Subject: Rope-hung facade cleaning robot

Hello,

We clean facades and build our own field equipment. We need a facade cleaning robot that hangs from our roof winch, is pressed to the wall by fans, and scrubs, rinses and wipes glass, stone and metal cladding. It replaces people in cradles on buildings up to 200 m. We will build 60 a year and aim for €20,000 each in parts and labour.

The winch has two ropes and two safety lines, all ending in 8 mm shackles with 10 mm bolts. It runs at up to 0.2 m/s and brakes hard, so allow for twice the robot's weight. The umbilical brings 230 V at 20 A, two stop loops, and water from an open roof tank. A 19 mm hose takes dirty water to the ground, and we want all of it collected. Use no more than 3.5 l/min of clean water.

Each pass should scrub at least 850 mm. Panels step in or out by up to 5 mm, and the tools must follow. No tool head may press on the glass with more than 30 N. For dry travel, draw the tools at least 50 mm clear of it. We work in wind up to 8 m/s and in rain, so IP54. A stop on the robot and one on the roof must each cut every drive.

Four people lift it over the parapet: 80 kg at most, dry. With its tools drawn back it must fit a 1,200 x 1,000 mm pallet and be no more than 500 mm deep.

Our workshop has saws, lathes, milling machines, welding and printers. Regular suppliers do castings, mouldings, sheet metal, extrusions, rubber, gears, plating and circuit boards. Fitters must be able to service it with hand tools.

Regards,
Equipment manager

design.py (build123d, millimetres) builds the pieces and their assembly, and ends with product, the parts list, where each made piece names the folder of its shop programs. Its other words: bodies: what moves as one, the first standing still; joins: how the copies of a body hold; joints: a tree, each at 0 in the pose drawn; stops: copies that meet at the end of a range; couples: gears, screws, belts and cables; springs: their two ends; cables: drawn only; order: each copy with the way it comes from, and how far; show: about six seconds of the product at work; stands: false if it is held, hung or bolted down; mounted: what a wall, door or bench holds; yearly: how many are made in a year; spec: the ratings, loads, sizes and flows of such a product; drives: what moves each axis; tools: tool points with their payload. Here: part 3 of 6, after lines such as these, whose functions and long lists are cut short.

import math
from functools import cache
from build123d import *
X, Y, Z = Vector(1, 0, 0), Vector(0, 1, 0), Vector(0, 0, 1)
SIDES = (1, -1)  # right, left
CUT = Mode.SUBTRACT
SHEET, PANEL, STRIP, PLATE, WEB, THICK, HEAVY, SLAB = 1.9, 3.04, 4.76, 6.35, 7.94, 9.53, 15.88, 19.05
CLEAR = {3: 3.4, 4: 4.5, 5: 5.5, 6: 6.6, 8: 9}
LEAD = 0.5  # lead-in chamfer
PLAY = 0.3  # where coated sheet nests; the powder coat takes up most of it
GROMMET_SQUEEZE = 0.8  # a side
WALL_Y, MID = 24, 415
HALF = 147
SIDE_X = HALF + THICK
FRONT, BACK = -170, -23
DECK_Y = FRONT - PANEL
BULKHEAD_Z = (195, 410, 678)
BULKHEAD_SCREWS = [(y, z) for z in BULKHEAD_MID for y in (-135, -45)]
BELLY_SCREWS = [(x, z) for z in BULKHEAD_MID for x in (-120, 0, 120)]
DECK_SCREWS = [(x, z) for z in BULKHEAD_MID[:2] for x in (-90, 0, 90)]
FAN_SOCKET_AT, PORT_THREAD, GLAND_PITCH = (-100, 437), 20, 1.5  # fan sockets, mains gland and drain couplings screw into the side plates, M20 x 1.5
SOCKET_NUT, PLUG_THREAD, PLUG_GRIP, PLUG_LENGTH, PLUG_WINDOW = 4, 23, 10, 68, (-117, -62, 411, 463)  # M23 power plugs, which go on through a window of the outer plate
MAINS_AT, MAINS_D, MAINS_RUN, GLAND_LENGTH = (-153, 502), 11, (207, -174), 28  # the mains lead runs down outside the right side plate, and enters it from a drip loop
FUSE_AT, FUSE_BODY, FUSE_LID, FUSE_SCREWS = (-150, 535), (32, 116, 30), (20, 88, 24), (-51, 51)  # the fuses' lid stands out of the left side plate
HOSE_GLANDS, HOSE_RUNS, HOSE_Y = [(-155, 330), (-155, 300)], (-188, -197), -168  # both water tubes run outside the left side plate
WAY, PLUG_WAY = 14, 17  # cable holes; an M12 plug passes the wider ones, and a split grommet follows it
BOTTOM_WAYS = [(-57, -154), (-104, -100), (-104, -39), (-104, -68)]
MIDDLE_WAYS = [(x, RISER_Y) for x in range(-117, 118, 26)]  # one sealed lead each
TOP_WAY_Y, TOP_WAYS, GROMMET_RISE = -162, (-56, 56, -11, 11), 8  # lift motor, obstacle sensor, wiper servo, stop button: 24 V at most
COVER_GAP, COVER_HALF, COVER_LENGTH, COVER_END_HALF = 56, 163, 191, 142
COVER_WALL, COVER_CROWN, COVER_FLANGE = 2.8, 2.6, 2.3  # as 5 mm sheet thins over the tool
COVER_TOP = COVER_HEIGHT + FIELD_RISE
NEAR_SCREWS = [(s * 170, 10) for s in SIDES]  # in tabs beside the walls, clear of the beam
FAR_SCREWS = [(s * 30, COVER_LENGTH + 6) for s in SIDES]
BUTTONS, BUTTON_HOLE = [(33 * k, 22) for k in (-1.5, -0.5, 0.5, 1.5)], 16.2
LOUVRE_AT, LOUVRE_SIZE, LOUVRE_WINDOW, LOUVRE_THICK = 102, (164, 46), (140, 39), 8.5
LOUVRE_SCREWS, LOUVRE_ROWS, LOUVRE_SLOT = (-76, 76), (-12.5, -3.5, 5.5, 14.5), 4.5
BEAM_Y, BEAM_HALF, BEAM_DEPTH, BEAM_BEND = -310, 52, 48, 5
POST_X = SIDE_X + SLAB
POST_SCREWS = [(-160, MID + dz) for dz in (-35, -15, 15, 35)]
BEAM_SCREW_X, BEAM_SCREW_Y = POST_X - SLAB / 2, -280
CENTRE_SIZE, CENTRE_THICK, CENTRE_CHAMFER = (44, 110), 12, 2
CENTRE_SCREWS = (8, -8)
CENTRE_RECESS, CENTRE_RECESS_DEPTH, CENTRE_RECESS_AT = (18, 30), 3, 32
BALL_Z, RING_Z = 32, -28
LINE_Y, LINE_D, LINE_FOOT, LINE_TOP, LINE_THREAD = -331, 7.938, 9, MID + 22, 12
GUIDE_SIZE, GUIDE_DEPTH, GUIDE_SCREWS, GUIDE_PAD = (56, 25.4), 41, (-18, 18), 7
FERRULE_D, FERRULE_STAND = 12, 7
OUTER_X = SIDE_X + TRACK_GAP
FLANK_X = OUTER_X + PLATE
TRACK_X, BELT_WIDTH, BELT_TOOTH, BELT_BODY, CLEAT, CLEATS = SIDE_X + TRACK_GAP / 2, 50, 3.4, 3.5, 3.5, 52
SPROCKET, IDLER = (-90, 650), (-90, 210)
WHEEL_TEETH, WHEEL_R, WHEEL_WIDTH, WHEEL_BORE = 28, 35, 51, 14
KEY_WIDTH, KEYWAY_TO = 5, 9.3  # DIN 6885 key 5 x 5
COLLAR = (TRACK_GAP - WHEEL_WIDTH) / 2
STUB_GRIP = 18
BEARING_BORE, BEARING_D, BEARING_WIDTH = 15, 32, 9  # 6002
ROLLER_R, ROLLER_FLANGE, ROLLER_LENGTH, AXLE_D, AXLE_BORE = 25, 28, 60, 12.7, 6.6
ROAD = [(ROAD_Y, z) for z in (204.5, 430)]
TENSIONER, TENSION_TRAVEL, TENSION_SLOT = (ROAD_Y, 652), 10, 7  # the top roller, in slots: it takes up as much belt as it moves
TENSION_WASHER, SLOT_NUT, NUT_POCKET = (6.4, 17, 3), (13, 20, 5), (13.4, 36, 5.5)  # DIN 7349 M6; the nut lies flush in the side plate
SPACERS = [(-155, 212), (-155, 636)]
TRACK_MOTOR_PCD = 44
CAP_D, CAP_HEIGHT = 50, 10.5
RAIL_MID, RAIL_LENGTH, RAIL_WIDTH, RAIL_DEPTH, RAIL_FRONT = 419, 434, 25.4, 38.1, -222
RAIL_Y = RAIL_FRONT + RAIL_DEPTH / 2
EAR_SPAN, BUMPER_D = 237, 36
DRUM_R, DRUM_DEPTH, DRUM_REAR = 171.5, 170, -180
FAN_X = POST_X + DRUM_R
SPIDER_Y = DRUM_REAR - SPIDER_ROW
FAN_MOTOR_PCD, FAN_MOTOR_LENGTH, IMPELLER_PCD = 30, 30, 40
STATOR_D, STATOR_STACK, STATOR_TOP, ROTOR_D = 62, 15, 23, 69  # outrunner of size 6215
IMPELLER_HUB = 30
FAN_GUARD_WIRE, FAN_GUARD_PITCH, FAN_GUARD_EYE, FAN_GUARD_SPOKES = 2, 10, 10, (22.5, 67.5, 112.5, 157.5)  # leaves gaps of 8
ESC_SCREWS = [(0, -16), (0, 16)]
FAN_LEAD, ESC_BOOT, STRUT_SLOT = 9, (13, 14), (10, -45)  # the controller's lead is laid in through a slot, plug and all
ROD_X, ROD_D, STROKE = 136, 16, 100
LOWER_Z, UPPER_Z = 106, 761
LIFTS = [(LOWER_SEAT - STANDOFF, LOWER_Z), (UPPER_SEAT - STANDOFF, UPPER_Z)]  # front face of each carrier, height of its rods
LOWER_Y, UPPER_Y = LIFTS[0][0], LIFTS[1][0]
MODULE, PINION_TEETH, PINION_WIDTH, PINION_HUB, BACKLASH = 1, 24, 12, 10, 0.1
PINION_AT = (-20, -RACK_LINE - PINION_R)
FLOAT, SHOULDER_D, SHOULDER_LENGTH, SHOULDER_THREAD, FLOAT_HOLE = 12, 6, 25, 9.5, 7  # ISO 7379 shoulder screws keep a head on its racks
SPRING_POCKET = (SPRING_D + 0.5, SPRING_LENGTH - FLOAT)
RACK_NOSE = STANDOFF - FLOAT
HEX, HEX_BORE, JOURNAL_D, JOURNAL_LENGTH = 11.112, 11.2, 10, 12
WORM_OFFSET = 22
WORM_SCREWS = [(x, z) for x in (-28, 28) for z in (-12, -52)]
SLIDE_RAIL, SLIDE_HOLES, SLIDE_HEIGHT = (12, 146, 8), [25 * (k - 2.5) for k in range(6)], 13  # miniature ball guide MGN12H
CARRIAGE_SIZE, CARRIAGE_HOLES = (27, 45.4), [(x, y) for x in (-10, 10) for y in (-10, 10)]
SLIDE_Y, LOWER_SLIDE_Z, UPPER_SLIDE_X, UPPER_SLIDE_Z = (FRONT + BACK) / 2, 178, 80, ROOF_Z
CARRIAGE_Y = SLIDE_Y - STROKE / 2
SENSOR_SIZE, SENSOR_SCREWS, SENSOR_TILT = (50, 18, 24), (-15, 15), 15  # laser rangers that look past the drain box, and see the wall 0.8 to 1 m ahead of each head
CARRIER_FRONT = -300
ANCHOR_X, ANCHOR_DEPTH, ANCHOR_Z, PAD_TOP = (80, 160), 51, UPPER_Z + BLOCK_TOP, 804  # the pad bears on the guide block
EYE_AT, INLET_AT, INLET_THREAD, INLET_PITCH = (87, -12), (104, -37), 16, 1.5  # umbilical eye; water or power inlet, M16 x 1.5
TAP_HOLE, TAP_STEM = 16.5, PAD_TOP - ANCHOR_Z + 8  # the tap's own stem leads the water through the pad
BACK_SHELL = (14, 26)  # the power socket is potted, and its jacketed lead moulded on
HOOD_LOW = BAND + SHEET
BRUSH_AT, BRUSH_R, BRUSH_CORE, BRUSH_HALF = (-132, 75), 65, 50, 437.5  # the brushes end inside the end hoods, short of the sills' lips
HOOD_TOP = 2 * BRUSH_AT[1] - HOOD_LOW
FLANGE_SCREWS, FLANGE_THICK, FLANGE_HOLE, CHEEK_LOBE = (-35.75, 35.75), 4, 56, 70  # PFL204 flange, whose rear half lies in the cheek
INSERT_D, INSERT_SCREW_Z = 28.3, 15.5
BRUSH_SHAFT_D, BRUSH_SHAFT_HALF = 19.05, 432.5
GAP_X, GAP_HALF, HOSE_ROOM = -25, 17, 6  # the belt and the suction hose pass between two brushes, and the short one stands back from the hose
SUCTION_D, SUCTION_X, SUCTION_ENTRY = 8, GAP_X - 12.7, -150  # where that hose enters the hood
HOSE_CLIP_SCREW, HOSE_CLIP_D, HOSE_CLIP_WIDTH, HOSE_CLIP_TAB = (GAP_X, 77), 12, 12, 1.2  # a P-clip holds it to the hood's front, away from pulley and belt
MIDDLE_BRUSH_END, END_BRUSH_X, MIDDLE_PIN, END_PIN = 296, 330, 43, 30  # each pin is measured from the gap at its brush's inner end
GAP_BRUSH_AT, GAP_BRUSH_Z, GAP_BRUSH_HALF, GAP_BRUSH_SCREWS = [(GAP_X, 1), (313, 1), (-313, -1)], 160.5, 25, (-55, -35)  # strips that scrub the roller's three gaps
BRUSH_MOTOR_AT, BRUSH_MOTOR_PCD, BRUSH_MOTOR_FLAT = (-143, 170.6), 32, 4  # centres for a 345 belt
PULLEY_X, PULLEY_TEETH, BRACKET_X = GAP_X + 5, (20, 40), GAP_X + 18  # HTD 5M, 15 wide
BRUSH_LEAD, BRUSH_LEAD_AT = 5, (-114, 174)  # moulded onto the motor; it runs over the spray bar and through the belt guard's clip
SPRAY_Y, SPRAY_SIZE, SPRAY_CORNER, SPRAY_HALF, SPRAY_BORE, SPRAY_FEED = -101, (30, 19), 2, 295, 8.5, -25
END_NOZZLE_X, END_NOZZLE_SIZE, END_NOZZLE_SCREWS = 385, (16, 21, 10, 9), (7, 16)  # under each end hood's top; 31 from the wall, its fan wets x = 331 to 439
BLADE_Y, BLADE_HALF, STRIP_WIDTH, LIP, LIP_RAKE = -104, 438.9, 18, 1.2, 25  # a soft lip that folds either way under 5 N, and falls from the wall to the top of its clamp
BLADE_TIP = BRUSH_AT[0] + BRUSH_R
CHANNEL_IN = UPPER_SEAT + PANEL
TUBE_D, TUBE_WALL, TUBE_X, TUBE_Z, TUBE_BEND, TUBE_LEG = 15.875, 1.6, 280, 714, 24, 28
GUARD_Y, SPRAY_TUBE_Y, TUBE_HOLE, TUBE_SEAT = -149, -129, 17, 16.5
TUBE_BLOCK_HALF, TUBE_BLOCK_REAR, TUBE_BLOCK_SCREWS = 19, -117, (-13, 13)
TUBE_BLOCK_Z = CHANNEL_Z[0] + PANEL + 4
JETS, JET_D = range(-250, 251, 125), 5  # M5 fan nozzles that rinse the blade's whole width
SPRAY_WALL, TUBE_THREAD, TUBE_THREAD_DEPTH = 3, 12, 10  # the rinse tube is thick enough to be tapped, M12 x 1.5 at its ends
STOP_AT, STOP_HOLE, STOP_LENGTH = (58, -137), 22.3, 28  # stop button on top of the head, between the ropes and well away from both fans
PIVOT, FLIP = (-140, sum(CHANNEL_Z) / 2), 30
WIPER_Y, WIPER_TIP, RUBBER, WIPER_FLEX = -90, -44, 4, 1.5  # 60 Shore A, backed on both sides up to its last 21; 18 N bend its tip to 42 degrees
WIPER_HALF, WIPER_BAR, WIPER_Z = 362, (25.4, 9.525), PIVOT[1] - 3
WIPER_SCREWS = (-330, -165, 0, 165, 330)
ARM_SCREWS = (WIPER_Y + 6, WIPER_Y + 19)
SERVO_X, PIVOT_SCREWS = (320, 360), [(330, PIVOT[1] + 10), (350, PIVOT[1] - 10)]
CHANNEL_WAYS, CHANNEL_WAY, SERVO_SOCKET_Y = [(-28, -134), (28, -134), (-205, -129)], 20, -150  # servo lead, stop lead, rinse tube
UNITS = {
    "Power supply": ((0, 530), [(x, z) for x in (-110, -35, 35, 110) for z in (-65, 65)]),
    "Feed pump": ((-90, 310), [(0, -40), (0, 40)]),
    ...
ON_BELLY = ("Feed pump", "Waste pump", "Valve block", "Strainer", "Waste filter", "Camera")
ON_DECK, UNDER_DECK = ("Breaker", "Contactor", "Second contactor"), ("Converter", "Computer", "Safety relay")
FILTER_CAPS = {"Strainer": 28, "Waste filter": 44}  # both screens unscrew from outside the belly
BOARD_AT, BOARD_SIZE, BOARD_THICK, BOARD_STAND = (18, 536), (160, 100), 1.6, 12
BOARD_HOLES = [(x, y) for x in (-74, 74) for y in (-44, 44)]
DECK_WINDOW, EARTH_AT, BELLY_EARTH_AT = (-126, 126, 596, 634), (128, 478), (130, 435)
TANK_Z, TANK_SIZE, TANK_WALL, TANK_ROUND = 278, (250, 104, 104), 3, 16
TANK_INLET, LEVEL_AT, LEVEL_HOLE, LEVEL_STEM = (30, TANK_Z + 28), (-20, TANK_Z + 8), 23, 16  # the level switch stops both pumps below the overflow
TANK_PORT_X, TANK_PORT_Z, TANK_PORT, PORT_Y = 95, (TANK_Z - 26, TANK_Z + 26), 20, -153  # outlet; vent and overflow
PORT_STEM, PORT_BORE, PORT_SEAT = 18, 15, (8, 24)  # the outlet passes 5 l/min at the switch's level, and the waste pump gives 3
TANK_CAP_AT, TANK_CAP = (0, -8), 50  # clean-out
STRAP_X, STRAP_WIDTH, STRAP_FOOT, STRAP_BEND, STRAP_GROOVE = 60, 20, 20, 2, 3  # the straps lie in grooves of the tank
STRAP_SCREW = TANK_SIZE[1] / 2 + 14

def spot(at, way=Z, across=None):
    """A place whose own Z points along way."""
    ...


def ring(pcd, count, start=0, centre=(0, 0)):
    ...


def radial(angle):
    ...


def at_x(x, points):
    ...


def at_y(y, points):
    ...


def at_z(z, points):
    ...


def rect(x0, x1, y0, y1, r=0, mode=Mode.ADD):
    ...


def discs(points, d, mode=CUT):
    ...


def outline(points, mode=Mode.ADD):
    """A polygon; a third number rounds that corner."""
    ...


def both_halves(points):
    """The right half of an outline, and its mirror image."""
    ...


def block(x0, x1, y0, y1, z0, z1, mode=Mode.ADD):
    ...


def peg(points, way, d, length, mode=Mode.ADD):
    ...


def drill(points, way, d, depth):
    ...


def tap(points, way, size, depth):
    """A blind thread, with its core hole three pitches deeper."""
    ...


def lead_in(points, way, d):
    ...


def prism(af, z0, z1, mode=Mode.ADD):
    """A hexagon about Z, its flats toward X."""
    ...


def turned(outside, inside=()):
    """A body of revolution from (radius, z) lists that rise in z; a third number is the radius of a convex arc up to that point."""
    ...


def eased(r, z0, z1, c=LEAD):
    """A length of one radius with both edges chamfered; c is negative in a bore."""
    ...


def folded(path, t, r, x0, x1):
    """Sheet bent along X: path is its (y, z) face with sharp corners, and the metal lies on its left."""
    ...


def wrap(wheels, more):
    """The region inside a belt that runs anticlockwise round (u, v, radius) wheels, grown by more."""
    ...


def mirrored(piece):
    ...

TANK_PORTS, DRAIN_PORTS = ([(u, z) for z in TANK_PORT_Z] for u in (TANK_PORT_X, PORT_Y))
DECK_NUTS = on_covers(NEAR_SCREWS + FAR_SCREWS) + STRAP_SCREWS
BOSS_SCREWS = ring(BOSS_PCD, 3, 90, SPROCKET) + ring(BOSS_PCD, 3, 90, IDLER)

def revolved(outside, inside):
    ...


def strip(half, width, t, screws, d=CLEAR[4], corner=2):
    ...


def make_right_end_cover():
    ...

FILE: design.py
@cache
def make_left_end_cover():
    return mirrored(make_right_end_cover())


TUBE_TOP = TUBE_BEND + TUBE_LEG


def bowed_tube(wall):
    with BuildPart() as part:
        with BuildLine(Plane.XZ):
            FilletPolyline((-TUBE_X, TUBE_TOP), (-TUBE_X, 0), (TUBE_X, 0), (TUBE_X, TUBE_TOP), radius=TUBE_BEND)
        with BuildSketch(Plane((-TUBE_X, 0, TUBE_TOP))):
            Circle(TUBE_D / 2)
            Circle(TUBE_D / 2 - wall, mode=CUT)
        sweep()
    return part.part


@cache
def make_guard_tube():
    return bowed_tube(TUBE_WALL)


@cache
def make_spray_tube():
    tube, ends = bowed_tube(SPRAY_WALL), [(s * TUBE_X, 0, TUBE_TOP) for s in SIDES]
    with BuildPart() as part:
        add(tube)
        drill(ends, -Z, TUBE_THREAD, TUBE_THREAD_DEPTH)
        drill(ends, -Z, TUBE_THREAD - GLAND_PITCH, TUBE_THREAD_DEPTH + 3 * GLAND_PITCH)
        drill([(x, 0, 0) for x in JETS], Y, JET_D, TUBE_D)
    return part.part


@cache
def make_tube_block():
    with BuildPart() as part:
        with BuildSketch():
            outline(both_halves([(TUBE_BLOCK_HALF, CHANNEL_IN), (TUBE_BLOCK_HALF, TUBE_BLOCK_REAR, 6)]))
            discs([(0, GUARD_Y), (0, SPRAY_TUBE_Y)], TUBE_SEAT)
        extrude(amount=SLAB / 2, both=True)
        tap([(x, CHANNEL_IN, 0) for x in TUBE_BLOCK_SCREWS], Y, 4, 8)
        drill([(0, GUARD_Y, 0), (0, SPRAY_TUBE_Y, 0)], -X, 5, TUBE_BLOCK_HALF)
    return part.part


@cache
def make_wiper_bar():
    with BuildPart() as part:
        block(-WIPER_HALF, WIPER_HALF, 0, WIPER_BAR[0], -WIPER_BAR[1] / 2, WIPER_BAR[1] / 2)
        drill([(x, STRIP_WIDTH / 2, -WIPER_BAR[1]) for x in WIPER_SCREWS], Z, 4, 2 * WIPER_BAR[1])
        for s in SIDES:
            tap([(s * WIPER_HALF, y - WIPER_Y, 0) for y in ARM_SCREWS], X * -s, 4, 9)
    return part.part


@cache
def make_upper_blade():
    return strip(WIPER_HALF, WIPER_TIP - WIPER_Y, RUBBER, WIPER_SCREWS, corner=0)


@cache
def make_upper_strip():
    return strip(WIPER_HALF, WIPER_BAR[0], SHEET, WIPER_SCREWS)


@cache
def make_wiper_arm():
    y, z = PIVOT
    with BuildPart() as part:
        with BuildSketch(Plane.YZ):
            outline([(y - 10, z - 10, 9), (y + 8, z - 10, 10), (y + 20, WIPER_Z - 5, 10), (WIPER_Y + WIPER_BAR[0], WIPER_Z - 5, 3), (WIPER_Y + WIPER_BAR[0], WIPER_Z + 7, 3),
                     (y + 22, WIPER_Z + 7, 10), (y + 8, z + 10, 10), (y - 10, z + 10, 9)])
            discs([PIVOT], 8)
            discs([(u, WIPER_Z) for u in ARM_SCREWS], CLEAR[4])
        extrude(amount=THICK)
        drill([(THICK / 2, y, z)], Z, 4, 10)
    return part.part


@cache
def make_pivot_block():
    (x0, x1), (y, z) = SERVO_X, PIVOT
    with BuildPart() as part:
        with BuildSketch(Plane.YZ.offset(x0)):
            outline([(CHANNEL_IN, z - 18), (y + 10, z - 10, 8), (y + 10, z + 10, 8), (CHANNEL_IN, z + 18)])
        extrude(amount=WIPER_HALF - 0.5 - x0)
        drill([(WIPER_HALF, y, z)], -X, 8.3, 24)
        lead_in([(WIPER_HALF - 0.5, y, z)], -X, 8.3)
        drill(at_y(CHANNEL_IN, PIVOT_SCREWS), Y, 2.3, 12)
    return part.part


# Tank and controller


def tank_form(wall):
    (w, h, d), lean = TANK_SIZE, math.tan(math.radians(30))
    floor, top = STRAP_WIDTH / 2 + 0.8 + wall * lean, d - wall
    with BuildPart() as form:
        block(wall - w / 2, w / 2 - wall, wall - h / 2, h / 2 - wall, wall, top)
        fillet(form.edges(), TANK_ROUND - wall)
        with BuildSketch(Plane.XZ):
            with Locations([(s * STRAP_X, top) for s in SIDES]):
                outline(both_halves([(floor, -STRAP_GROOVE, 1 + wall), (floor + STRAP_GROOVE * lean, 0, 4 - wall), (floor + 8, 0), (floor + 8, 5)]))
        extrude(amount=h, both=True, mode=CUT)
    return form.part


@cache
def make_tank():
    outside, inside = tank_form(0), tank_form(TANK_WALL)
    with BuildPart() as part:
        add(outside)
        add(inside, mode=CUT)
        for holes, d in (([TANK_INLET], 12), ([LEVEL_AT], LEVEL_HOLE), (TANK_PORTS, TANK_PORT)):
            drill([(x, z - TANK_Z, 0) for x, z in holes], Z, d, TANK_WALL + 1)
        drill([(*TANK_CAP_AT, TANK_SIZE[2])], -Z, TANK_CAP, TANK_WALL + 1)
    return part.part


STRAP_HALF = [(TANK_SIZE[1] / 2 + 0.3, TANK_SIZE[2] - STRAP_GROOVE), (TANK_SIZE[1] / 2 + 0.3, 0), (TANK_SIZE[1] / 2 + SHEET + STRAP_FOOT, 0)]
STRAP_PATH = [(-y, z) for y, z in STRAP_HALF[::-1]] + STRAP_HALF


@cache
def make_tank_strap():
    with BuildPart() as part:
        folded(STRAP_PATH, SHEET, STRAP_BEND, -STRAP_WIDTH / 2, STRAP_WIDTH / 2)
        drill([(0, s * STRAP_SCREW, 0) for s in SIDES], Z, CLEAR[4], SHEET)
    return part.part

@cache
def make_controller_board():
    with BuildPart() as part:
        with BuildSketch():
            Rectangle(*BOARD_SIZE)
            discs(BOARD_HOLES, 3.2)
        extrude(amount=BOARD_THICK)
    return part.part


# Bought parts, drawn to their catalogue sizes

CAP_HEAD = {3: 5.5, 4: 7, 5: 8.5, 6: 10, 8: 13}
BUTTON_HEAD = {3: (5.7, 1.65), 4: (7.6, 2.2), 5: (9.5, 2.75), 6: (10.5, 3.3), 8: (14, 4.4)}
CAP_KEY = {3: 2.5, 4: 3, 5: 4, 6: 5, 8: 6}
KEY_SIZE = {3: 2, 4: 2.5, 5: 3, 6: 4, 8: 5}


def shank(d, length):
    return [(0.39 * d, -length), (d / 2, 0.12 * d - length), (d / 2, 0)]


@cache
def cap_screw(d, length):
    with BuildPart() as part:
        turned(shank(d, length) + [(CAP_HEAD[d] / 2, 0), (CAP_HEAD[d] / 2, 0.9 * d), (0.45 * CAP_HEAD[d], d)])
        prism(CAP_KEY[d], 0.45 * d, d, CUT)
    return part.part


@cache
def button_screw(d, length):
    head, high = BUTTON_HEAD[d]
    with BuildPart() as part:
        turned(shank(d, length) + [(head / 2, 0), (head / 2, 0.15 * high), (0.44 * head, 0.45 * high), (0.23 * head + 0.2, high)])
        prism(KEY_SIZE[d], 0.3 * high, high, CUT)
    return part.part


@cache
def shoulder_screw():
    """Its origin is where the shoulder seats."""
    with BuildPart() as part:
        turned(shank(5, SHOULDER_THREAD) + [(SHOULDER_D / 2, 0), (SHOULDER_D / 2, SHOULDER_LENGTH), (5, SHOULDER_LENGTH), (5, SHOULDER_LENGTH + 4), (4.5, SHOULDER_LENGTH + 4.5)])
        prism(3, SHOULDER_LENGTH + 2, SHOULDER_LENGTH + 4.5, CUT)
    return part.part


@cache
def hexagon_screw(d, length, af, high):
    with BuildPart() as part:
        turned(shank(d, length))
        prism(af, 0, high)
    return part.part


@cache
def set_screw(d, length):
    with BuildPart() as part:
        turned(shank(d, length))
        prism(d / 2, -0.45 * min(d, length), 0, CUT)
    return part.part


@cache
def tapping_screw(d, length):
    with BuildPart() as part:
        turned([(0.1 * d, -length), (d / 2, 0.8 * d - length), (d / 2, 0), (0.95 * d, 0), (0.95 * d, 0.48 * d), (0.64 * d, 0.83 * d)])
        block(-0.4 * d, 0.4 * d, -0.4, 0.4, 0.4 * d, d, CUT)
        block(-0.4, 0.4, -0.4 * d, 0.4 * d, 0.4 * d, d, CUT)
    return part.part


@cache
def nut(d, af, high):
    with BuildPart() as part:
        prism(af, 0, high)
        drill([(0, 0, 0)], Z, d, high)
    return part.part


@cache
def lock_nut(d, af, hexagon, high):
    with BuildPart() as part:
        prism(af, 0, hexagon)
        turned([(0.47 * af, hexagon), (0.4 * af, high)])
        drill([(0, 0, 0)], Z, d, high)
    return part.part


@cache
def slot_nut():
    with BuildPart() as part:
        Box(*SLOT_NUT, align=(Align.CENTER, Align.CENTER, Align.MIN))
        fillet(part.edges().filter_by(Axis.Z), 2)
        drill([(0, 0, 0)], Z, 6, SLOT_NUT[2])
    return part.part


@cache
def sleeve(bore, d, length):
    """A plain ring: washer, bush, buffer, standoff, bearing ring or, with no bore, a pin."""
    with BuildPart() as part:
        peg([(0, 0, 0)], Z, d, length)
        if bore:
            drill([(0, 0, 0)], Z, bore, length)
    return part.part


@cache
def clinch_nut():
    return revolved(((2.7, -0.9), (2.7, 0), (3.95, 0), (3.95, 2)), ((2, -0.9), (2, 2)))


@cache
def gland():
    with BuildPart() as part:
        turned([(6, -8), (6, 5.5), (8.35, 5.5), (8.35, 16), (6, 22)])
        prism(15, 0, 3.5)
        drill([(0, 0, -8)], Z, 7.5, 30)
    return part.part


@cache
def mains_gland():
    with BuildPart() as part:
        turned([(PORT_THREAD / 2, -THICK), (PORT_THREAD / 2, 6), (12, 6), (12, GLAND_LENGTH - 6), (8, GLAND_LENGTH)])
        prism(24, 0, 4)
        drill([(0, 0, -THICK)], Z, MAINS_D, THICK + GLAND_LENGTH)
    return part.part


@cache
def power_socket():
    with BuildPart() as part:
        peg([(0, 0, 0)], -Z, INLET_THREAD, PAD_TOP - ANCHOR_Z)
        peg([(0, 0, ANCHOR_Z - PAD_TOP)], -Z, *BACK_SHELL)
        prism(19, 0, 3)
        drill([(0, 0, 3)], -Z, 12, 14)
    return part.part


@cache
def fan_socket():
    with BuildPart() as part:
        peg([(0, 0, 0)], -Z, PORT_THREAD, THICK)
        prism(27, 0, SOCKET_NUT)
        peg([(0, 0, SOCKET_NUT)], Z, PLUG_THREAD, PLUG_GRIP)
    return part.part


@cache
def fan_plug():
    """Its tail reaches back to the outer plate's window."""
    with BuildPart() as part:
        turned([(14, 0), (14, 40), (11.5, 42), (11.5, PLUG_LENGTH - 10), (7, PLUG_LENGTH)])
        drill([(0, 0, 0)], Z, PLUG_THREAD, PLUG_GRIP + 1)
    return part.part


@cache
def fuse_block():
    """It stands inside the side plate on its gasket; the fuses lie under the latched lid, which looks along Z."""
    with BuildPart() as part:
        for (w, h, d), way in ((FUSE_BODY, -Z), (FUSE_LID, Z)):
            with BuildSketch():
                RectangleRounded(w, h, 4)
            extrude(amount=d, dir=way)
        fillet(part.edges().group_by(Axis.Z)[-1], 2)
        drill([(0, y, 0) for y in FUSE_SCREWS], -Z, 4, 8)
    return part.part


@cache
def lead_holder():
    """Pushed onto a spacer, whose axis is its X; it holds the mains lead."""
    x, y = MAINS_RUN[0], MAINS_RUN[1] - SPACERS[1][0]
    with BuildPart() as part:
        block(x - 9, x + 9, y - 8.5, 9, -9, 9)
        fillet(part.edges().filter_by(Axis.X), 2)
        drill([(x - 9, 0, 0)], X, AXLE_D - 0.3, 18)
        drill([(x, y, -9)], Z, MAINS_D + 0.1, 18)
    return part.part


@cache
def cable_bush(bore=10, hole=PLUG_WAY, length=THICK, squeeze=0.15):
    """The slit by which a split one goes round its lead isn't drawn."""
    r = hole / 2
    return revolved(((r, -length), (r + squeeze, 1 - length), (r + squeeze, 0), (r + 2, 0), (r + 2, 2)), ((bore / 2, -length), (bore / 2, 2)))


@cache
def hose_holder():
    """Pushed onto a spacer, whose axis is its X; it holds both water tubes."""
    with BuildPart() as part:
        block(HOSE_RUNS[1] - 6, HOSE_RUNS[0] + 6, HOSE_Y - SPACERS[1][0] - 6, 9, -9, 9)
        fillet(part.edges().filter_by(Axis.X), 4)
        drill([(HOSE_RUNS[1] - 6, 0, 0)], X, AXLE_D - 0.3, 30)
        drill([(x, HOSE_Y - SPACERS[1][0], -9) for x in HOSE_RUNS], Z, 6.1, 18)
    return part.part


@cache
def hose_clip():
    """Its tab lies on its own XY, round the screw; the hose runs along its Y."""
    ring_at = (SUCTION_X - HOSE_CLIP_SCREW[0], HOSE_CLIP_D / 2)
    with BuildPart() as part:
        with BuildSketch(Plane.XZ):
            discs([ring_at], HOSE_CLIP_D, Mode.ADD)
            rect(ring_at[0], HOSE_CLIP_WIDTH / 2, 0, HOSE_CLIP_TAB)
            discs([ring_at], SUCTION_D)
        extrude(amount=HOSE_CLIP_WIDTH / 2, both=True)
        drill([(0, 0, 0)], Z, 5.3, HOSE_CLIP_TAB)
    return part.part


@cache
def stop_button():
    return revolved(((11, -STOP_LENGTH), (11, 0), (14, 0), (14, 6), (9, 6), (9, 11), (15, 11), (15, 16), (10, 21, 5)), ())


@cache
def slide_rail():
    w, length, h = SLIDE_RAIL
    with BuildPart() as part:
        block(-w / 2, w / 2, -length / 2, length / 2, 0, h)
        drill([(0, y, 0) for y in SLIDE_HOLES], Z, 3.5, h)
        drill([(0, y, h) for y in SLIDE_HOLES], -Z, 6, 4.5)
    return part.part


@cache
def carriage():
    (w, length), (rail, _, h) = CARRIAGE_SIZE, SLIDE_RAIL
    with BuildPart() as part:
        block(-w / 2, w / 2, -length / 2, length / 2, 3, SLIDE_HEIGHT)
        block(-rail / 2 - 0.02, rail / 2 + 0.02, -length, length, 0, h + 0.02, CUT)
        drill(at_z(SLIDE_HEIGHT, CARRIAGE_HOLES), -Z, 3, 4)
    return part.part


@cache
def obstacle_sensor():
    """Its lens looks along -Y, and leans toward the wall."""
    w, h, d = SENSOR_SIZE
    with BuildPart() as part:
        with BuildSketch():
            RectangleRounded(w, h, 7)
        extrude(amount=d)
        fillet(part.edges().group_by(Axis.Z)[-1], 2)
        drill([(0, 0.5 - h / 2, d - 7)], -Y.rotate(Axis.X, SENSOR_TILT), 8, 3)
        drill([(x, 0, 0) for x in SENSOR_SCREWS], Z, 4, 8)
    return part.part


@cache
def gap_brush():
    """Its bristles lie about x = 0 and point along Z; they are drawn as a strip."""
    with BuildPart() as part:
        with BuildSketch():
            rect(GAP_BRUSH_SCREWS[0] - 6, GAP_BRUSH_HALF, -4, 4, 1)
            discs([(x, 0) for x in GAP_BRUSH_SCREWS], CLEAR[4])
        extrude(amount=4)
        block(1 - GAP_BRUSH_HALF, GAP_BRUSH_HALF - 1, -2, 2, 4, BLADE_TIP - SPRAY_Y - SPRAY_SIZE[0] / 2)
    return part.part


@cache
def rinse_nozzle():
    """Its fan lies along X; it is set so while its thread sealant cures."""
    with BuildPart() as part:
        peg([(0, 0, 0)], -Z, JET_D, SPRAY_WALL)
        prism(8, 0, 4)
        turned([(3.5, 4), (2.5, 6)])
        drill([(0, 0, -SPRAY_WALL)], Z, 1, 10)
        block(-4, 4, -0.4, 0.4, 4.5, 6, CUT)
    return part.part


@cache
def end_nozzle():
    """Its tube comes in along X and its level fan leaves along Y; either flat face takes the screws."""
    inlet, far, depth, high = END_NOZZLE_SIZE
    with BuildPart() as part:
        block(-inlet, far, -depth / 2, depth / 2, -high / 2, high / 2)
        fillet(part.edges().filter_by(Axis.X), 1.5)
        drill([(-inlet, 0, 0)], X, 4, inlet - 4)
        drill([(-inlet, 0, 0)], X, 1, inlet)
        with BuildSketch():
            outline([(0, -0.5), *[(s * (depth / 2 + 0.5) * math.tan(math.radians(60)), depth / 2) for s in SIDES]])
        extrude(amount=0.5, both=True, mode=CUT)
        drill([(x, 0, -high / 2) for x in END_NOZZLE_SCREWS], Z, 3, high)
    return part.part


TUBE_STUD = 8


@cache
def screw_plug():
    with BuildPart() as part:
        peg([(0, 0, 0)], -Z, TUBE_THREAD, TUBE_STUD)
        peg([(0, 0, 0)], Z, 17, 3)
        prism(13, 3, 9)
    return part.part


@cache
def tank_elbow():
    """Pushed into the tank; its socket looks along X, and seals on a drain coupling's stem."""
    high, (floor, mouth) = PORT_Y - DECK_Y, PORT_SEAT
    with BuildPart() as part:
        turned([(TANK_PORT / 2 + 0.2, -TANK_WALL - 3), (TANK_PORT / 2 + 0.2, 0), (14, 0), (14, 3), (12.5, 3), (12.5, high + 13)])
        peg([(0, 0, high)], X, 24, mouth)
        drill([(0, 0, -TANK_WALL - 3)], Z, PORT_BORE, TANK_WALL + 3 + high + 8)
        drill([(0, 0, high)], X, PORT_BORE - 0.2, mouth)
        drill([(floor, 0, high)], X, PORT_STEM - 0.4, mouth)
    return part.part


@cache
def drain_coupling():
    """Screwed in from outside once the tank is on; its tail takes a 19 mm hose."""
    reach = SIDE_X - TANK_PORT_X - PORT_SEAT[0] - 2
    with BuildPart() as part:
        turned([(PORT_STEM / 2 - 1, -reach), (PORT_STEM / 2, 2 - reach), (PORT_STEM / 2, -THICK), (PORT_THREAD / 2, -THICK), (PORT_THREAD / 2, 0), (9.5, 0), (9.5, 30), (8.5, 32)])
        prism(24, 0, 7)
        drill([(0, 0, -reach)], Z, PORT_BORE, reach + 32)
    return part.part


@cache
def level_switch():
    """Its float lies in the tank, along -Z, and is drawn as a rod."""
    return revolved(((7, -56), (7, -14), (LEVEL_STEM / 2, -12), (LEVEL_STEM / 2, 2), (12, 2), (12, 9), (5, 9), (5, 14)), ())


@cache
def split_grommet():
    """For a notch of the top bulkhead, where the deck squeezes it; its collar grips the lead well above the wet roof."""
    front, half = FRONT - TOP_WAY_Y, WAY / 2 + GROMMET_SQUEEZE
    with BuildPart() as part:
        with BuildSketch():
            outline(both_halves([(half, front - 2 * GROMMET_SQUEEZE), (half, half, WAY / 2)]))
        extrude(amount=THICK)
        for z in (-1.5, THICK):
            block(-9.5, 9.5, front, 9.5, z, z + 1.5)
        turned([(7, THICK), (4, THICK + GROMMET_RISE)])
        drill([(0, 0, -1.5)], Z, 4.1, THICK + GROMMET_RISE + 1.5)
    return part.part


@cache
def window_trim():
    x0, x1, z0, z1 = DECK_WINDOW
    with BuildPart() as part:
        for grow, y0, y1, mode in ((0, 0, PANEL, Mode.ADD), (4, PANEL, PANEL + 1.5, Mode.ADD), (-1.5, 0, PANEL + 1.5, CUT)):
            with BuildSketch(Plane.XZ.offset(y0)):
                rect(x0 - grow, x1 + grow, z0 - grow, z1 + grow, 10 + grow)
            extrude(amount=y1 - y0, mode=mode)
    return part.part


@cache
def filter_mat():
    with BuildPart() as part:
        Box(LOUVRE_WINDOW[0] + 6, LOUVRE_WINDOW[1] + 12, 5, align=(Align.CENTER, Align.CENTER, Align.MAX))
    return part.part


@cache
def nozzle(thread, length, af, high):
    """A deflector nozzle; its fan leaves along X."""
    with BuildPart() as part:
        peg([(0, 0, 0)], -Z, thread, length)
        prism(af, 0, high)
        drill([(0, 0, -length)], Z, 1, length + high - 2)
        block(-1, af, -af, af, high - 3, high - 1.5, CUT)
    return part.part


@cache
def fitting(thread, length, af, high, bore):
    """A threaded hexagon with a passage: hose fitting or socket."""
    with BuildPart() as part:
        peg([(0, 0, 0)], -Z, thread, length)
        prism(af, 0, high)
        drill([(0, 0, -length)], Z, bore, length + high)
    return part.part


@cache
def elbow(stem, length):
    """A push-in elbow; its hose leaves along X."""
    with BuildPart() as part:
        peg([(0, 0, 0)], -Z, stem, length)
        peg([(0, 0, 0)], Z, max(stem + 2, 11), 15)
        peg([(0, 0, 9)], X, 10.5, 16)
        drill([(0, 0, -length)], Z, 4, length + 9)
        drill([(0, 0, -length)], Z, stem - 3, length + 1)
        drill([(0, 0, 9)], X, 4, 16)
    return part.part


@cache
def plug(d, length, head):
    return revolved(((d / 2 - LEAD, -length), (d / 2, LEAD - length), (d / 2, 0), (head / 2, 0), (head / 2, 2), (head / 2 - 1, 3)),
                    ((d / 2 - 1.5, -length), (d / 2 - 1.5, 1), (0, 1), (0, 3)))


@cache
def stud(d, length):
    return revolved(((d / 2, 0), (d / 2, length)), ())


@cache
def barb(stem, length, flange):
    """The ribs of its stem and spigot aren't drawn."""
    return revolved(((stem / 2, -length), (stem / 2, 0), (flange / 2, 0), (flange / 2, 3), (3.5, 3), (3.5, 16)), ((2.5, -length), (2.5, 16)))


@cache
def panel_barrel(d, length, head):
    """A sealed button or sensor with a threaded barrel."""
    return revolved(((d / 2, -length), (d / 2, 0), (head / 2, 0), (head / 2, 2.5), (head / 2 - 1.5, 4, 1.5)), ())


@cache
def eye_bolt(d, length, centre, eye, wire):
    """Its eye looks along Y."""
    with BuildPart() as part:
        peg([(0, 0, 0)], -Z, d, length)
        peg([(0, 0, 0)], Z, d + 3, centre - eye / 2 - wire / 3)
        with Locations(spot((0, 0, centre), Y)):
            Torus((eye + wire) / 2, wire / 2)
    return part.part


BALL_STAND = BEAM_Y - CENTRE_THICK + CENTRE_RECESS_DEPTH - LINE_Y
BALL_MOUTH = LINE_TOP - LINE_THREAD - MID - BALL_Z


@cache
def ball_joint():
    with BuildPart() as part:
        peg([(0, 0, 0)], -Z, 6, 8)
        prism(10, 0, 5)
        with Locations((0, 0, BALL_STAND)):
            Sphere(8.5)
        peg([(0, 0, BALL_STAND)], -Y, 12, -BALL_MOUTH)
        drill([(0, BALL_MOUTH, BALL_STAND)], Y, 6, LINE_THREAD + 2)
    return part.part


LEVER_STUD = (GUIDE_SIZE[0] - LINE_D) / 2 + 1


@cache
def clamp_lever():
    with BuildPart() as part:
        turned(shank(5, LEVER_STUD) + [(6, 0), (6, 8), (5, 9)])
        with BuildSketch(Plane.XY.offset(2)):
            with Locations((9, 0)):
                SlotCenterToCenter(14, 8)
        extrude(amount=6)
    return part.part


@cache
def water_tap():
    with BuildPart() as part:
        peg([(0, 0, 0)], -Z, INLET_THREAD, TAP_STEM)
        prism(19, 0, 5)
        peg([(0, 0, 5)], Z, 14, 13)
        peg([(0, 0, 13)], X, 9, 15)  # coupling for the umbilical's hose
        drill([(0, 0, -TAP_STEM)], Z, 5, TAP_STEM + 13)
        drill([(0, 0, 13)], X, 5, 15)
        with BuildSketch(Plane.XZ):  # handle
            outline([(6, 18), (6, 22, 2), (-8, 23, 4), (-12, 30, 3), (-27, 29, 2), (-27, 23, 2), (-18, 22, 2), (-12, 18)])
        extrude(amount=4, both=True)
    return part.part


INLET_NUT = (10, 18)  # depth of its thread, and its height


@cache
def inlet_fitting():
    """It screws onto the tap's stem, seals in it and clamps the tap to the pad."""
    with BuildPart() as part:
        prism(19, 0, INLET_NUT[1])
        drill([(0, 0, 0)], Z, INLET_THREAD, INLET_NUT[0])
        drill([(0, 0, 0)], Z, 4, INLET_NUT[1])
    return part.part


@cache
def bumper():
    with BuildPart() as part:
        turned([(7, 0), (7, 2), (BUMPER_D / 2 - 2, 2), (BUMPER_D / 2, 4), (BUMPER_D / 2, RAIL_WIDTH - 3), (BUMPER_D / 2 - 2, RAIL_WIDTH - 1)])
        drill([(0, 0, 0)], Z, 6, 12)
    return part.part


def gearmotor(d, length, pilot, shaft, screws, edge=1, lead=None):
    """A planetary gearmotor behind its mounting face, with an M12 socket toward X or, at lead, the boot of a moulded-on lead that runs along it."""
    with BuildPart() as part:
        turned([(d / 2 - 2, -length), (d / 2 - 2, -0.45 * length), (d / 2, -0.45 * length), (d / 2, -edge), (d / 2 - edge, 0), (pilot / 2, 0), (pilot / 2, 2), (pilot / 2 - LEAD, 2.5)])
        if lead:
            peg([(0, lead[1], 14 - length)], X, 8, lead[0])
            peg([(*lead, 9 - length)], Z, 9, BOOT_END - 9)
        else:
            peg([(0, 0, 14 - length)], X, 12, d / 2 + 4)
        drill([(0, 0, -10)], Z, shaft + 0.1, 13)
        drill([(0, 0, -20.1)], Z, 22.2, 10.2)
        drill(at_z(0, screws), -Z, 4, 9)
    return part.part


TRACK_MOTOR_SCREWS, KEY_AT, KEY_LENGTH = ring(TRACK_MOTOR_PCD, 4, 45), THICK + COLLAR + 4, 20
TRACK_MOTOR_LENGTH, BRUSH_MOTOR_LENGTH, BOOT_END = 130, 120, 30
BRUSH_MOTOR_HOLES = ring(BRUSH_MOTOR_PCD, 4)


@cache
def track_motor():
    return gearmotor(52, TRACK_MOTOR_LENGTH, BEARING_D - 0.05, WHEEL_BORE, TRACK_MOTOR_SCREWS)


@cache
def track_motor_shaft():
    with BuildPart() as part:
        turned(eased(WHEEL_BORE / 2 - 0.01, -11, KEY_AT + KEY_LENGTH + 4))
        peg([(0, 0, -20)], Z, 22, 10)
        block(KEYWAY_TO - KEY_WIDTH - 0.3, WHEEL_BORE, -KEY_WIDTH / 2, KEY_WIDTH / 2, KEY_AT, KEY_AT + KEY_LENGTH, CUT)
    return part.part


@cache
def key():
    with BuildPart() as part:
        block(KEYWAY_TO - KEY_WIDTH - 0.3, KEYWAY_TO - 0.3, 0.01 - KEY_WIDTH / 2, KEY_WIDTH / 2 - 0.01, KEY_AT, KEY_AT + KEY_LENGTH)
    return part.part


@cache
def brush_motor():
    return gearmotor(42, BRUSH_MOTOR_LENGTH, 17, 10, BRUSH_MOTOR_HOLES, 2, (BRUSH_LEAD_AT[0] - BRUSH_MOTOR_AT[0], BRUSH_MOTOR_AT[1] - BRUSH_LEAD_AT[1]))


@cache
def brush_motor_shaft():
    with BuildPart() as part:
        turned(eased(4.99, -11, BRACKET_X + PANEL - PULLEY_X + 9))
        block(-5, 5, -5, -BRUSH_MOTOR_FLAT, 6, 30, CUT)
        peg([(0, 0, -20)], Z, 22, 10)
    return part.part


def track_loop(tooth):
    """The wheels that the belt runs round; its teeth ride on the rollers."""
    return [(*SPROCKET, WHEEL_R), (*IDLER, WHEEL_R), (*ROAD[0], ROLLER_R + tooth), (*TENSIONER, ROLLER_R + tooth)]


@cache
def track_belt():
    """Its inner teeth are drawn as a plain band."""
    inside, outside = wrap(track_loop(0), 0), wrap(track_loop(BELT_TOOTH), BELT_BODY)
    path = outside.wire()
    with BuildPart() as part:
        with BuildSketch(Plane.YZ):
            add(outside)
            with Locations(*[Location(path @ (k / CLEATS), math.degrees(math.atan2((path % (k / CLEATS)).Y, (path % (k / CLEATS)).X))) for k in range(CLEATS)]):
                Rectangle(12, 2 * CLEAT)
            add(inside, mode=CUT)
        extrude(amount=BELT_WIDTH / 2, both=True)
    return part.part


def pulley_r(teeth):
    return teeth * 5 / (2 * math.pi) - 0.57


@cache
def pulley(teeth, bore, pinned=False):
    """The pinned one has no flanges, so that it slides into the belt."""
    r = pulley_r(teeth)
    flanged = [(r + 2.5, -9), (r + 2.5, -8), (r, -8), (r, 8), (r + 2.5, 8), (r + 2.5, 9)]
    with BuildPart() as part:
        turned(eased(r, -9, 9) if pinned else flanged, eased(bore / 2, -9, 9, -LEAD))
        half = 9 if pinned else 8
        drill(at_z(-half, ring(2 * r - 1.2, teeth)), Z, 3, 2 * half)
        drill([(-r, 0, 0)], X, 5, 2 * r) if pinned else drill([(0, 0, 0)], X, 4, r)
    return part.part


@cache
def brush_belt():
    loop = [(*at, pulley_r(teeth)) for at, teeth in zip((BRUSH_MOTOR_AT, BRUSH_AT), PULLEY_TEETH)]
    inside, outside = wrap(loop, 0), wrap(loop, 1.8)
    with BuildPart() as part:
        with BuildSketch(Plane.YZ):
            add(outside)
            add(inside, mode=CUT)
        extrude(amount=7.5, both=True)
    return part.part


def bristles(r, rows, width, z0, z1, turn):
    with BuildSketch(Plane.XY.offset(z0)) as star:
        Polygon(*[tuple(radial(turn + 360 * (k + 0.5) / rows) * u + radial(turn + 360 * (k + 0.5) / rows + 90) * v)[:2]
                  for k in range(rows) for u, v in ((BRUSH_CORE / 2, -width / 2), (r, -width / 2), (r, width / 2), (BRUSH_CORE / 2, width / 2))], align=None)
    extrude(star.sketch, amount=z1 - z0)


def brush_core(length, pin):
    drill([(0, 0, 0)], Z, BRUSH_SHAFT_D + 0.15, length)
    drill([(-BRUSH_R, 0, pin)], X, 5, 2 * BRUSH_R)


@cache
def middle_brush(side):
    length = MIDDLE_BRUSH_END - GAP_HALF - side * GAP_X
    with BuildPart() as part:
        bristles(BRUSH_R, 16, 4, HOSE_ROOM if side < 0 else 0, length, 0)  # rows of tufts, drawn as strips
        brush_core(length, MIDDLE_PIN)
    return part.part


@cache
def end_brush():
    with BuildPart() as part:
        bristles(BRUSH_R, 16, 4, 0, BRUSH_HALF - END_BRUSH_X, 0)
        brush_core(BRUSH_SHAFT_HALF - END_BRUSH_X + 1, END_PIN)
    return part.part


@cache
def flange_housing():
    with BuildPart() as part:
        with BuildSketch():
            outline([(FLANGE_SCREWS[0] - 14, 0, 10), (0, -42, 33), (FLANGE_SCREWS[1] + 14, 0, 10), (0, 42, 33)])
            discs([(x, 0) for x in FLANGE_SCREWS], CLEAR[8])
        extrude(amount=FLANGE_THICK)
        turned(eased(26, FLANGE_THICK / 2 - 8, FLANGE_THICK / 2 + 8, 2))
        drill([(0, 0, -8)], Z, INSERT_D + 0.1, 20)
    return part.part


@cache
def flange_insert():
    with BuildPart() as part:
        turned([(INSERT_D / 2, -5), (INSERT_D / 2, 20)], eased(BRUSH_SHAFT_D / 2 + 0.01, -5, 20, -LEAD))
        drill([(0, 0, INSERT_SCREW_Z)], X, 4, INSERT_D)
    return part.part


@cache
def fan_stator():
    foot = STATOR_TOP - STATOR_STACK
    with BuildPart() as part:
        turned([(22, 0), (22, foot), (STATOR_D / 2, foot), (STATOR_D / 2, STATOR_TOP)], [(4.05, 0), (4.05, STATOR_TOP)])
        drill(at_z(0, ring(FAN_MOTOR_PCD, 4, 45)), Z, 4, 8)
    return part.part


IMPELLER_SCREWS, IMPELLER_SEAT = ring(IMPELLER_PCD, 3, 90), 15


@cache
def fan_rotor():
    r, bore, roof = ROTOR_D / 2, STATOR_D / 2 + 0.4, STATOR_TOP + 0.5
    with BuildPart() as part:
        turned([(r, 7.5), (r, FAN_MOTOR_LENGTH - 1), (r - 1, FAN_MOTOR_LENGTH)], [(bore, 7.5), (bore, roof), (0, roof), (0, FAN_MOTOR_LENGTH)])
        peg([(0, 0, 6)], Z, 7.98, FAN_MOTOR_LENGTH + IMPELLER_HUB + 3)
        drill(at_z(FAN_MOTOR_LENGTH, IMPELLER_SCREWS), -Z, 4, 6)
    return part.part


BLADE = [(24, 23, 18, 30), (40, 31, 17, 29), (70, 49, 13, 26), (110, 65, 9, 21), (140, 71, 6, 18), (155, 69, 4, 17)]  # radius, chord, thickness, pitch


@cache
def impeller(hand):
    with BuildPart() as blade:
        for r, chord, thick, pitch in BLADE:
            with BuildSketch(Plane.YZ.offset(r)):
                with Locations((0, 12)):
                    Ellipse(chord / 2, thick / 2, rotation=hand * pitch)
        loft()
        with BuildSketch(Plane.YZ.offset(BLADE[0][0])), Locations((0, 12)):  # the cuff at the blade's root
            Ellipse(BLADE[1][1] / 2 + 1.5, BLADE[0][2] / 2 + 0.8, rotation=hand * BLADE[1][3])
        extrude(amount=BLADE[1][0] - BLADE[0][0] + 1)
    with BuildPart() as part:
        turned([(30, 0), (30, 20), (13, IMPELLER_HUB, 40)])
        with PolarLocations(0, 3, 30):
            add(blade.part)
        drill([(0, 0, 0)], Z, 8.05, IMPELLER_HUB)
        drill(at_z(0, IMPELLER_SCREWS), Z, CLEAR[4], IMPELLER_SEAT)
        drill(at_z(IMPELLER_SEAT, IMPELLER_SCREWS), Z, 8, IMPELLER_HUB)
    return part.part


@cache
def fan_guard(r, plate, bore, pcd, d):
    """Rings welded to thicker spokes; the wires are drawn square."""
    eyes = ring(pcd, 4)
    with BuildPart() as part:
        with BuildSketch():
            for a in FAN_GUARD_SPOKES:
                Rectangle(2 * r, 2 * FAN_GUARD_WIRE, rotation=a)
        extrude(amount=2 * FAN_GUARD_WIRE)
        with BuildSketch():
            for k in range(int((r - plate) / FAN_GUARD_PITCH) + 1):
                discs([(0, 0)], 2 * (r - k * FAN_GUARD_PITCH) + FAN_GUARD_WIRE, Mode.ADD)
                discs([(0, 0)], 2 * (r - k * FAN_GUARD_PITCH) - FAN_GUARD_WIRE)
            discs([(0, 0)], 2 * plate, Mode.ADD)
            discs(eyes, FAN_GUARD_EYE, Mode.ADD)
            discs(eyes, CLEAR[d])
        extrude(amount=FAN_GUARD_WIRE)
        if bore:
            drill([(0, 0, 0)], Z, 2 * bore, 2 * FAN_GUARD_WIRE)
    return part.part


ESC_LENGTH = 75


@cache
def speed_controller():
    with BuildPart() as part:
        turned(eased(21, 0, ESC_LENGTH, 1))
        peg([(0, 0, 0)], -Z, *ESC_BOOT)
        drill(at_z(0, ESC_SCREWS), Z, 4, 8)
    return part.part


@cache
def worm_motor():
    """Drawn about the line of the rods, on the carrier's face."""
    axis = PINION_AT[1] - WORM_OFFSET
    with BuildPart() as part:
        with BuildSketch(Plane.XZ):
            rect(-37, 37, axis - 20, PINION_AT[1] + 13, 6)
        extrude(amount=38)
        for d, reach in ((50, 55), (42, 58), (30, 63), (14, 68)):
            peg([(0, -38, axis)], -Y, d, reach - 38)
        drill([(-37, *PINION_AT)], X, 18.1, 74)
        drill(at_y(0, WORM_SCREWS), -Y, 4, 9)
        peg([(-37, -7, axis)], -X, 10, 6)  # socket
    return part.part


@cache
def worm_output():
    with BuildPart() as part:
        peg([(0, 0, -39)], Z, 18, 78)
        peg([(0, 0, -39), (0, 0, 37.1)], Z, 22, 1.9)
        prism(HEX + 0.06, -39, 39, CUT)
    return part.part


@cache
def servo():
    (x0, x1), (y, z) = SERVO_X, PIVOT
    with BuildPart() as part:
        block(-x1, -x0, CHANNEL_IN, y + 14, z - 20, z + 20)
        fillet(part.edges().filter_by(Axis.X), 3)
        drill([(-x1, y, z)], X, 8.1, 8)
        drill([(-x, CHANNEL_IN, h) for x, h in PIVOT_SCREWS], Y, 4, 8)
        peg([(-x0, SERVO_SOCKET_Y, z + 12)], X, 9, 6)  # socket
    return part.part


@cache
def servo_output():
    with BuildPart() as part:
        peg([(0, 0, -8)], Z, 7.98, 8 + WIPER_HALF + THICK - SERVO_X[1])
        block(3.2, 5, -5, 5, 1, 20, CUT)
    return part.part


def unit_holes(name):
    return [(-x if name in UNDER_DECK else x, y) for x, y in UNITS[name][1]]


def casing(name, w, h, d):
    """A unit's box on its mounting face, with its tapped holes."""
    with BuildSketch() as plan:
        RectangleRounded(w, h, 3)
    extrude(plan.sketch, amount=d)
    drill(at_z(0, unit_holes(name)), Z, 4, 8)


def fins(w, h, z):
    for y in range(2 - h // 2, h // 2 - 2, 10):
        block(-w / 2, w / 2, y, y + 3, z, z + 6)


@cache
def power_supply():
    with BuildPart() as part:
        casing("Power supply", 260, 166, 54)
        for s in SIDES:
            block(s * 112 - 10, s * 112 + 10, -30, 30, 54, 62)  # shrouded terminals
    return part.part


PUMP_PORTS, PUMP_HEIGHT = (-18, 18), 72


@cache
def pump():
    with BuildPart() as part:
        casing("Feed pump", 56, 100, 10)
        peg([(0, -68, 34)], Y, 52, 85)
        block(-32, 32, 17, 62, 8, 62)
        peg([(x, 42, 62) for x in PUMP_PORTS], Z, 11, PUMP_HEIGHT - 62)
        peg([(0, -50, 50)], Z, 10, 16)  # socket
    return part.part


@cache
def valve_block():
    with BuildPart() as part:
        casing("Valve block", 80, 64, 22)
        peg([(s * 25, -5, 22) for s in SIDES], Z, 26, 32)
        peg([(0, -23, 22), *[(s * 25, 23, 22) for s in SIDES]], Z, 11, 12)
    return part.part


def filter_cap(name):
    """The screw cap that stands through the belly, with its grip."""
    d = FILTER_CAPS[name]
    peg([(0, 0, 0)], -Z, d, 7)
    block(2 - d / 2, d / 2 - 2, -2.5, 2.5, -16, -7)


@cache
def strainer():
    with BuildPart() as part:
        casing("Strainer", 66, 32, 26)
        peg([(0, 0, 26)], Z, 28, 40)
        peg([(s * 24, 0, 26) for s in SIDES], Z, 11, 12)
        filter_cap("Strainer")
    return part.part


FILTER_PORTS, FILTER_HEIGHT = (-15, 15), 74


@cache
def waste_filter():
    with BuildPart() as part:
        casing("Waste filter", 60, 60, 12)
        peg([(0, 0, 12)], Z, 50, FILTER_HEIGHT - 22)
        peg([(x, 0, FILTER_HEIGHT - 10) for x in FILTER_PORTS], Z, 12, 10)
        filter_cap("Waste filter")
    return part.part


@cache
def camera():
    with BuildPart() as part:
        casing("Camera", 46, 34, 32)
        peg([(0, 0, 0)], -Z, 18, 8)
        peg([(0, 0, 32)], Z, 10, 8)
    return part.part


@cache
def switchgear(name, w, h, d):
    with BuildPart() as part:
        casing(name, w, h, d - 20)
        block(-w / 2, w / 2, -22, 22, d - 20, d)
        block(-w / 3, w / 3, -4, 4, d, d + 6)
    return part.part


@cache
def module(name, w, h, d):
    with BuildPart() as part:
        casing(name, w, h, d - 6)
        fins(w - 40, h, d - 6)
        for s in SIDES:
            block(s * (w / 2 - 9) - 7, s * (w / 2 - 9) + 7, 4 - h / 2, h / 2 - 4, d - 6, d)  # sockets
    return part.part


# Where every copy stands; right before left, and a fastener's own Z points the way it comes from


def sided(x, points, across=None, out=1):
    """Places on both sides, looking outward or, with out = -1, inward."""
    return [spot((s * x, y, z), X * s * out, across) for s in SIDES for y, z in points]


def ahead(y, points):
    """Places that look away from the wall."""
    return [spot(p, -Y, X) for p in at_y(y, points)]


def behind(y, points):
    """Places that look toward the wall."""
    return [spot(p, Y, -X) for p in at_y(y, points)]


def flipped(s, y):
    """A flat piece of a fan, its X outward."""
    return spot((s * FAN_X, y, MID), Y * -s, X * s)


def round_fans(points):
    return [(x + u, z + v) for x, z in FANS for u, v in points]


def mounted(name):
    at = [UNITS[name][0]]
    return ahead(BACK, at) if name in ON_BELLY or name == "Power supply" else ahead(DECK_Y, at) if name in ON_DECK else behind(FRONT, at)


COVERS = [spot((0, DECK_Y, MID + s * COVER_GAP), -Y, X * s) for s in SIDES]

CENTRE = spot((0, BEAM_Y, MID), -Y, X)
HUBS, ROLLERS = [SPROCKET, IDLER], ROAD + [TENSIONER]
RAILS = [spot((s * OUTER_X, RAIL_Y, RAIL_MID), Z * s, X * s) for s in SIDES]
FANS = [(s * FAN_X, MID) for s in SIDES]
DRUMS = [spot((s * FAN_X, DRUM_REAR, MID), -Y, X * -s) for s in SIDES]
MOTOR_Y = SPIDER_Y - WEB / 2
IMPELLER_Y = MOTOR_Y - FAN_MOTOR_LENGTH
RODS = [Pos(s * ROD_X, y, z) for y, z in LIFTS for s in SIDES]
SHAFTS = [spot((0, y + PINION_AT[0], z + PINION_AT[1]), X, Z) for y, z in LIFTS]
PINIONS = [shaft * spot((0, 0, s * (ROD_X + PINION_WIDTH / 2)), Z * -s, X) for shaft in SHAFTS for s in SIDES]
INLET_Y = UPPER_Y + INLET_AT[1]
SPRAY_Z = HOOD_TOP + SPRAY_SIZE[1] / 2
TUBE_BLOCKS = [spot((s * TUBE_X, 0, TUBE_BLOCK_Z + SLAB / 2), Z * s, X * s) for s in SIDES]
SPRING_SEATS = [r * spot((0, RACK_NOSE - SPRING_POCKET[1], 0), Y) for r in RODS]
SLIDES = [spot((s * HALF, SLIDE_Y, LOWER_SLIDE_Z), X * -s, Z * s) for s in SIDES] + [Pos(s * UPPER_SLIDE_X, SLIDE_Y, UPPER_SLIDE_Z) for s in SIDES]
CARRIAGES = [slide * Pos(0, CARRIAGE_Y - SLIDE_Y) for slide in SLIDES]
BRUSH_RISER = MIDDLE_WAYS[1]
LOWER_BLADE_Z = HOOD_LOW + SHEET + STRIP
END_NOZZLE_Z = HOOD_TOP + PLAY - END_NOZZLE_SIZE[3] / 2

AT = {
    # Chassis
    "Right side plate": [Pos(HALF)],
    "Left side plate": [Pos(-HALF)],
    "Bottom bulkhead": [Pos(0, 0, BULKHEAD_Z[0])],
    "Middle bulkhead": [Pos(0, 0, BULKHEAD_Z[1])],
    "Top bulkhead": [Pos(0, 0, BULKHEAD_Z[2])],
    "Bulkhead screw": sided(SIDE_X, BULKHEAD_SCREWS),
    "Belly": [Pos(0, BACK + PANEL)],
    "Belly screw": behind(BACK + PANEL, BELLY_SCREWS),
    "Belly seal": [Pos(0, BACK)],
    "Deck": [Pos(0, FRONT)],
    "Window trim": [Pos(0, FRONT)],
    "Deck screw": ahead(DECK_Y, DECK_SCREWS),
    "Deck nut": behind(FRONT, DECK_NUTS),
    "Gland": [spot(p, -X) for p in at_x(-SIDE_X, HOSE_GLANDS)],
    "Mains gland": sided(SIDE_X, [MAINS_AT], Y)[:1],
    "Fan socket": sided(SIDE_X, [FAN_SOCKET_AT]),
    "Fan plug": sided(SIDE_X + SOCKET_NUT, [FAN_SOCKET_AT]),
    "Cable bush": [Pos(p) for p in at_z(BULKHEAD_Z[0] + THICK, BOTTOM_WAYS)],
    "Riser grommet": [Pos(*p, BULKHEAD_Z[1] + THICK) for p in MIDDLE_WAYS if p != BRUSH_RISER],
    "Brush grommet": [Pos(*BRUSH_RISER, BULKHEAD_Z[1] + THICK)],
    "Lead grommet": [Pos(x, TOP_WAY_Y, BULKHEAD_Z[2]) for x in TOP_WAYS],
    "Return coupling": sided(SIDE_X, DRAIN_PORTS, Y)[:2],
    # Covers, beam and line rod
    "Upper cover": [COVERS[0]],
    "Lower cover": [COVERS[1]],
    "Cover seal": [COVERS[0]],
    "Filter mat": [COVERS[0] * Pos(0, LOUVRE_AT, COVER_TOP - COVER_CROWN)],
    "Cover clamp": [COVERS[1] * Pos(0, FAR_SCREWS[0][1], COVER_FLANGE)],
    "Cover screw": [c * Pos(*p, COVER_FLANGE) for c in COVERS for p in NEAR_SCREWS] + [c * Pos(*p, COVER_FLANGE + clamp) for c, clamp in zip(COVERS, (0, SHEET)) for p in FAR_SCREWS],
    "Louvre": [COVERS[0] * Pos(0, LOUVRE_AT, COVER_TOP)],
    "Louvre screw": [COVERS[0] * spot((x, LOUVRE_AT, COVER_TOP - COVER_CROWN), -Z) for x in LOUVRE_SCREWS],
    "Button": [COVERS[0] * Pos(*p, COVER_TOP) for p in BUTTONS],
    "Button nut": [COVERS[0] * spot((*p, COVER_TOP - COVER_CROWN), -Z, Y) for p in BUTTONS],
    "Post": [Pos(s * (POST_X - SLAB / 2) - SLAB / 2) for s in SIDES],
    "Post screw": sided(POST_X, POST_SCREWS),
    "Beam": [Pos(0, BEAM_Y, MID)],
    "Beam screw": [spot((s * BEAM_SCREW_X, BEAM_SCREW_Y, MID + k * BEAM_HALF), Z * k) for k in SIDES for s in SIDES],
    "Centre plate": [CENTRE],
    "Centre screw": [CENTRE * spot((0, y, -PANEL), -Z) for y in CENTRE_SCREWS],
    "Ball joint": [CENTRE * Pos(0, BALL_Z, CENTRE_THICK - CENTRE_RECESS_DEPTH)],
    "Line ring": [CENTRE * Pos(0, RING_Z, CENTRE_THICK)],
    "Line rod": [Pos(0, LINE_Y, LINE_FOOT)],
    "Rod guide": [Pos(0, CARRIER_FRONT, LOWER_Z - GUIDE_SIZE[1] / 2)],
    "Guide screw": behind(CARRIER_FRONT + GUIDE_PAD, [(x, LOWER_Z) for x in GUIDE_SCREWS]),
    "Ferrule": [spot((0, LINE_Y, LOWER_Z + s * (GUIDE_SIZE[1] / 2 - FERRULE_STAND)), Z * s) for s in SIDES],
    "Clamp lever": [spot((-LEVER_STUD - LINE_D / 2, LINE_Y, LOWER_Z), -X, (0, -2, -1))],
    # Crawlers
    "Track motor": sided(HALF, [SPROCKET], -Y),
    "Track motor shaft": sided(HALF, [SPROCKET], -Y),
    "Key": sided(HALF, [SPROCKET], -Y),
    "Track motor screw": sided(SIDE_X, ring(TRACK_MOTOR_PCD, 4, 45, SPROCKET)),
    "Track wheel": sided(SIDE_X + COLLAR, HUBS, -Y),
    "Stub axle": sided(OUTER_X - COLLAR - STUB_GRIP, HUBS) + sided(SIDE_X + COLLAR + STUB_GRIP, [IDLER], out=-1),
    "Bearing inner": sided(OUTER_X, HUBS) + sided(SIDE_X - BEARING_WIDTH, [IDLER]),
    "Bearing outer": sided(OUTER_X, HUBS) + sided(SIDE_X - BEARING_WIDTH, [IDLER]),
    "Hub boss": sided(OUTER_X, HUBS, Z),
    "Boss screw": sided(OUTER_X, BOSS_SCREWS, out=-1),
    "Hub cap": sided(OUTER_X + BEARING_WIDTH, HUBS),
    "Cap screw": sided(OUTER_X + BEARING_WIDTH + CAP_HEIGHT - 3, HUBS),
    "Roller axle": sided(SIDE_X, ROAD + SPACERS),
    "Tension axle": sided(SIDE_X, [TENSIONER]),
    "Hose holder": [Pos(0, *SPACERS[1])],
    "Lead holder": [Pos(0, *SPACERS[1])],
    "Roller": sided(TRACK_X - ROLLER_LENGTH / 2, ROLLERS),
    "Axle washer": sided(FLANK_X, ROAD + SPACERS),
    "Axle bolt": sided(FLANK_X + TENSION_WASHER[2], ROAD + SPACERS),
    "Tension washer": sided(FLANK_X, [TENSIONER]),
    "Tension bolt": sided(FLANK_X + TENSION_WASHER[2], [TENSIONER]),
    "Tension nut": sided(HALF + NUT_POCKET[2], [TENSIONER], Y, out=-1),
    "Track belt": [Pos(s * TRACK_X) for s in SIDES],
    "Outer plate": [Pos(s * (OUTER_X + PLATE / 2) - PLATE / 2) for s in SIDES],
    "Rail": RAILS,
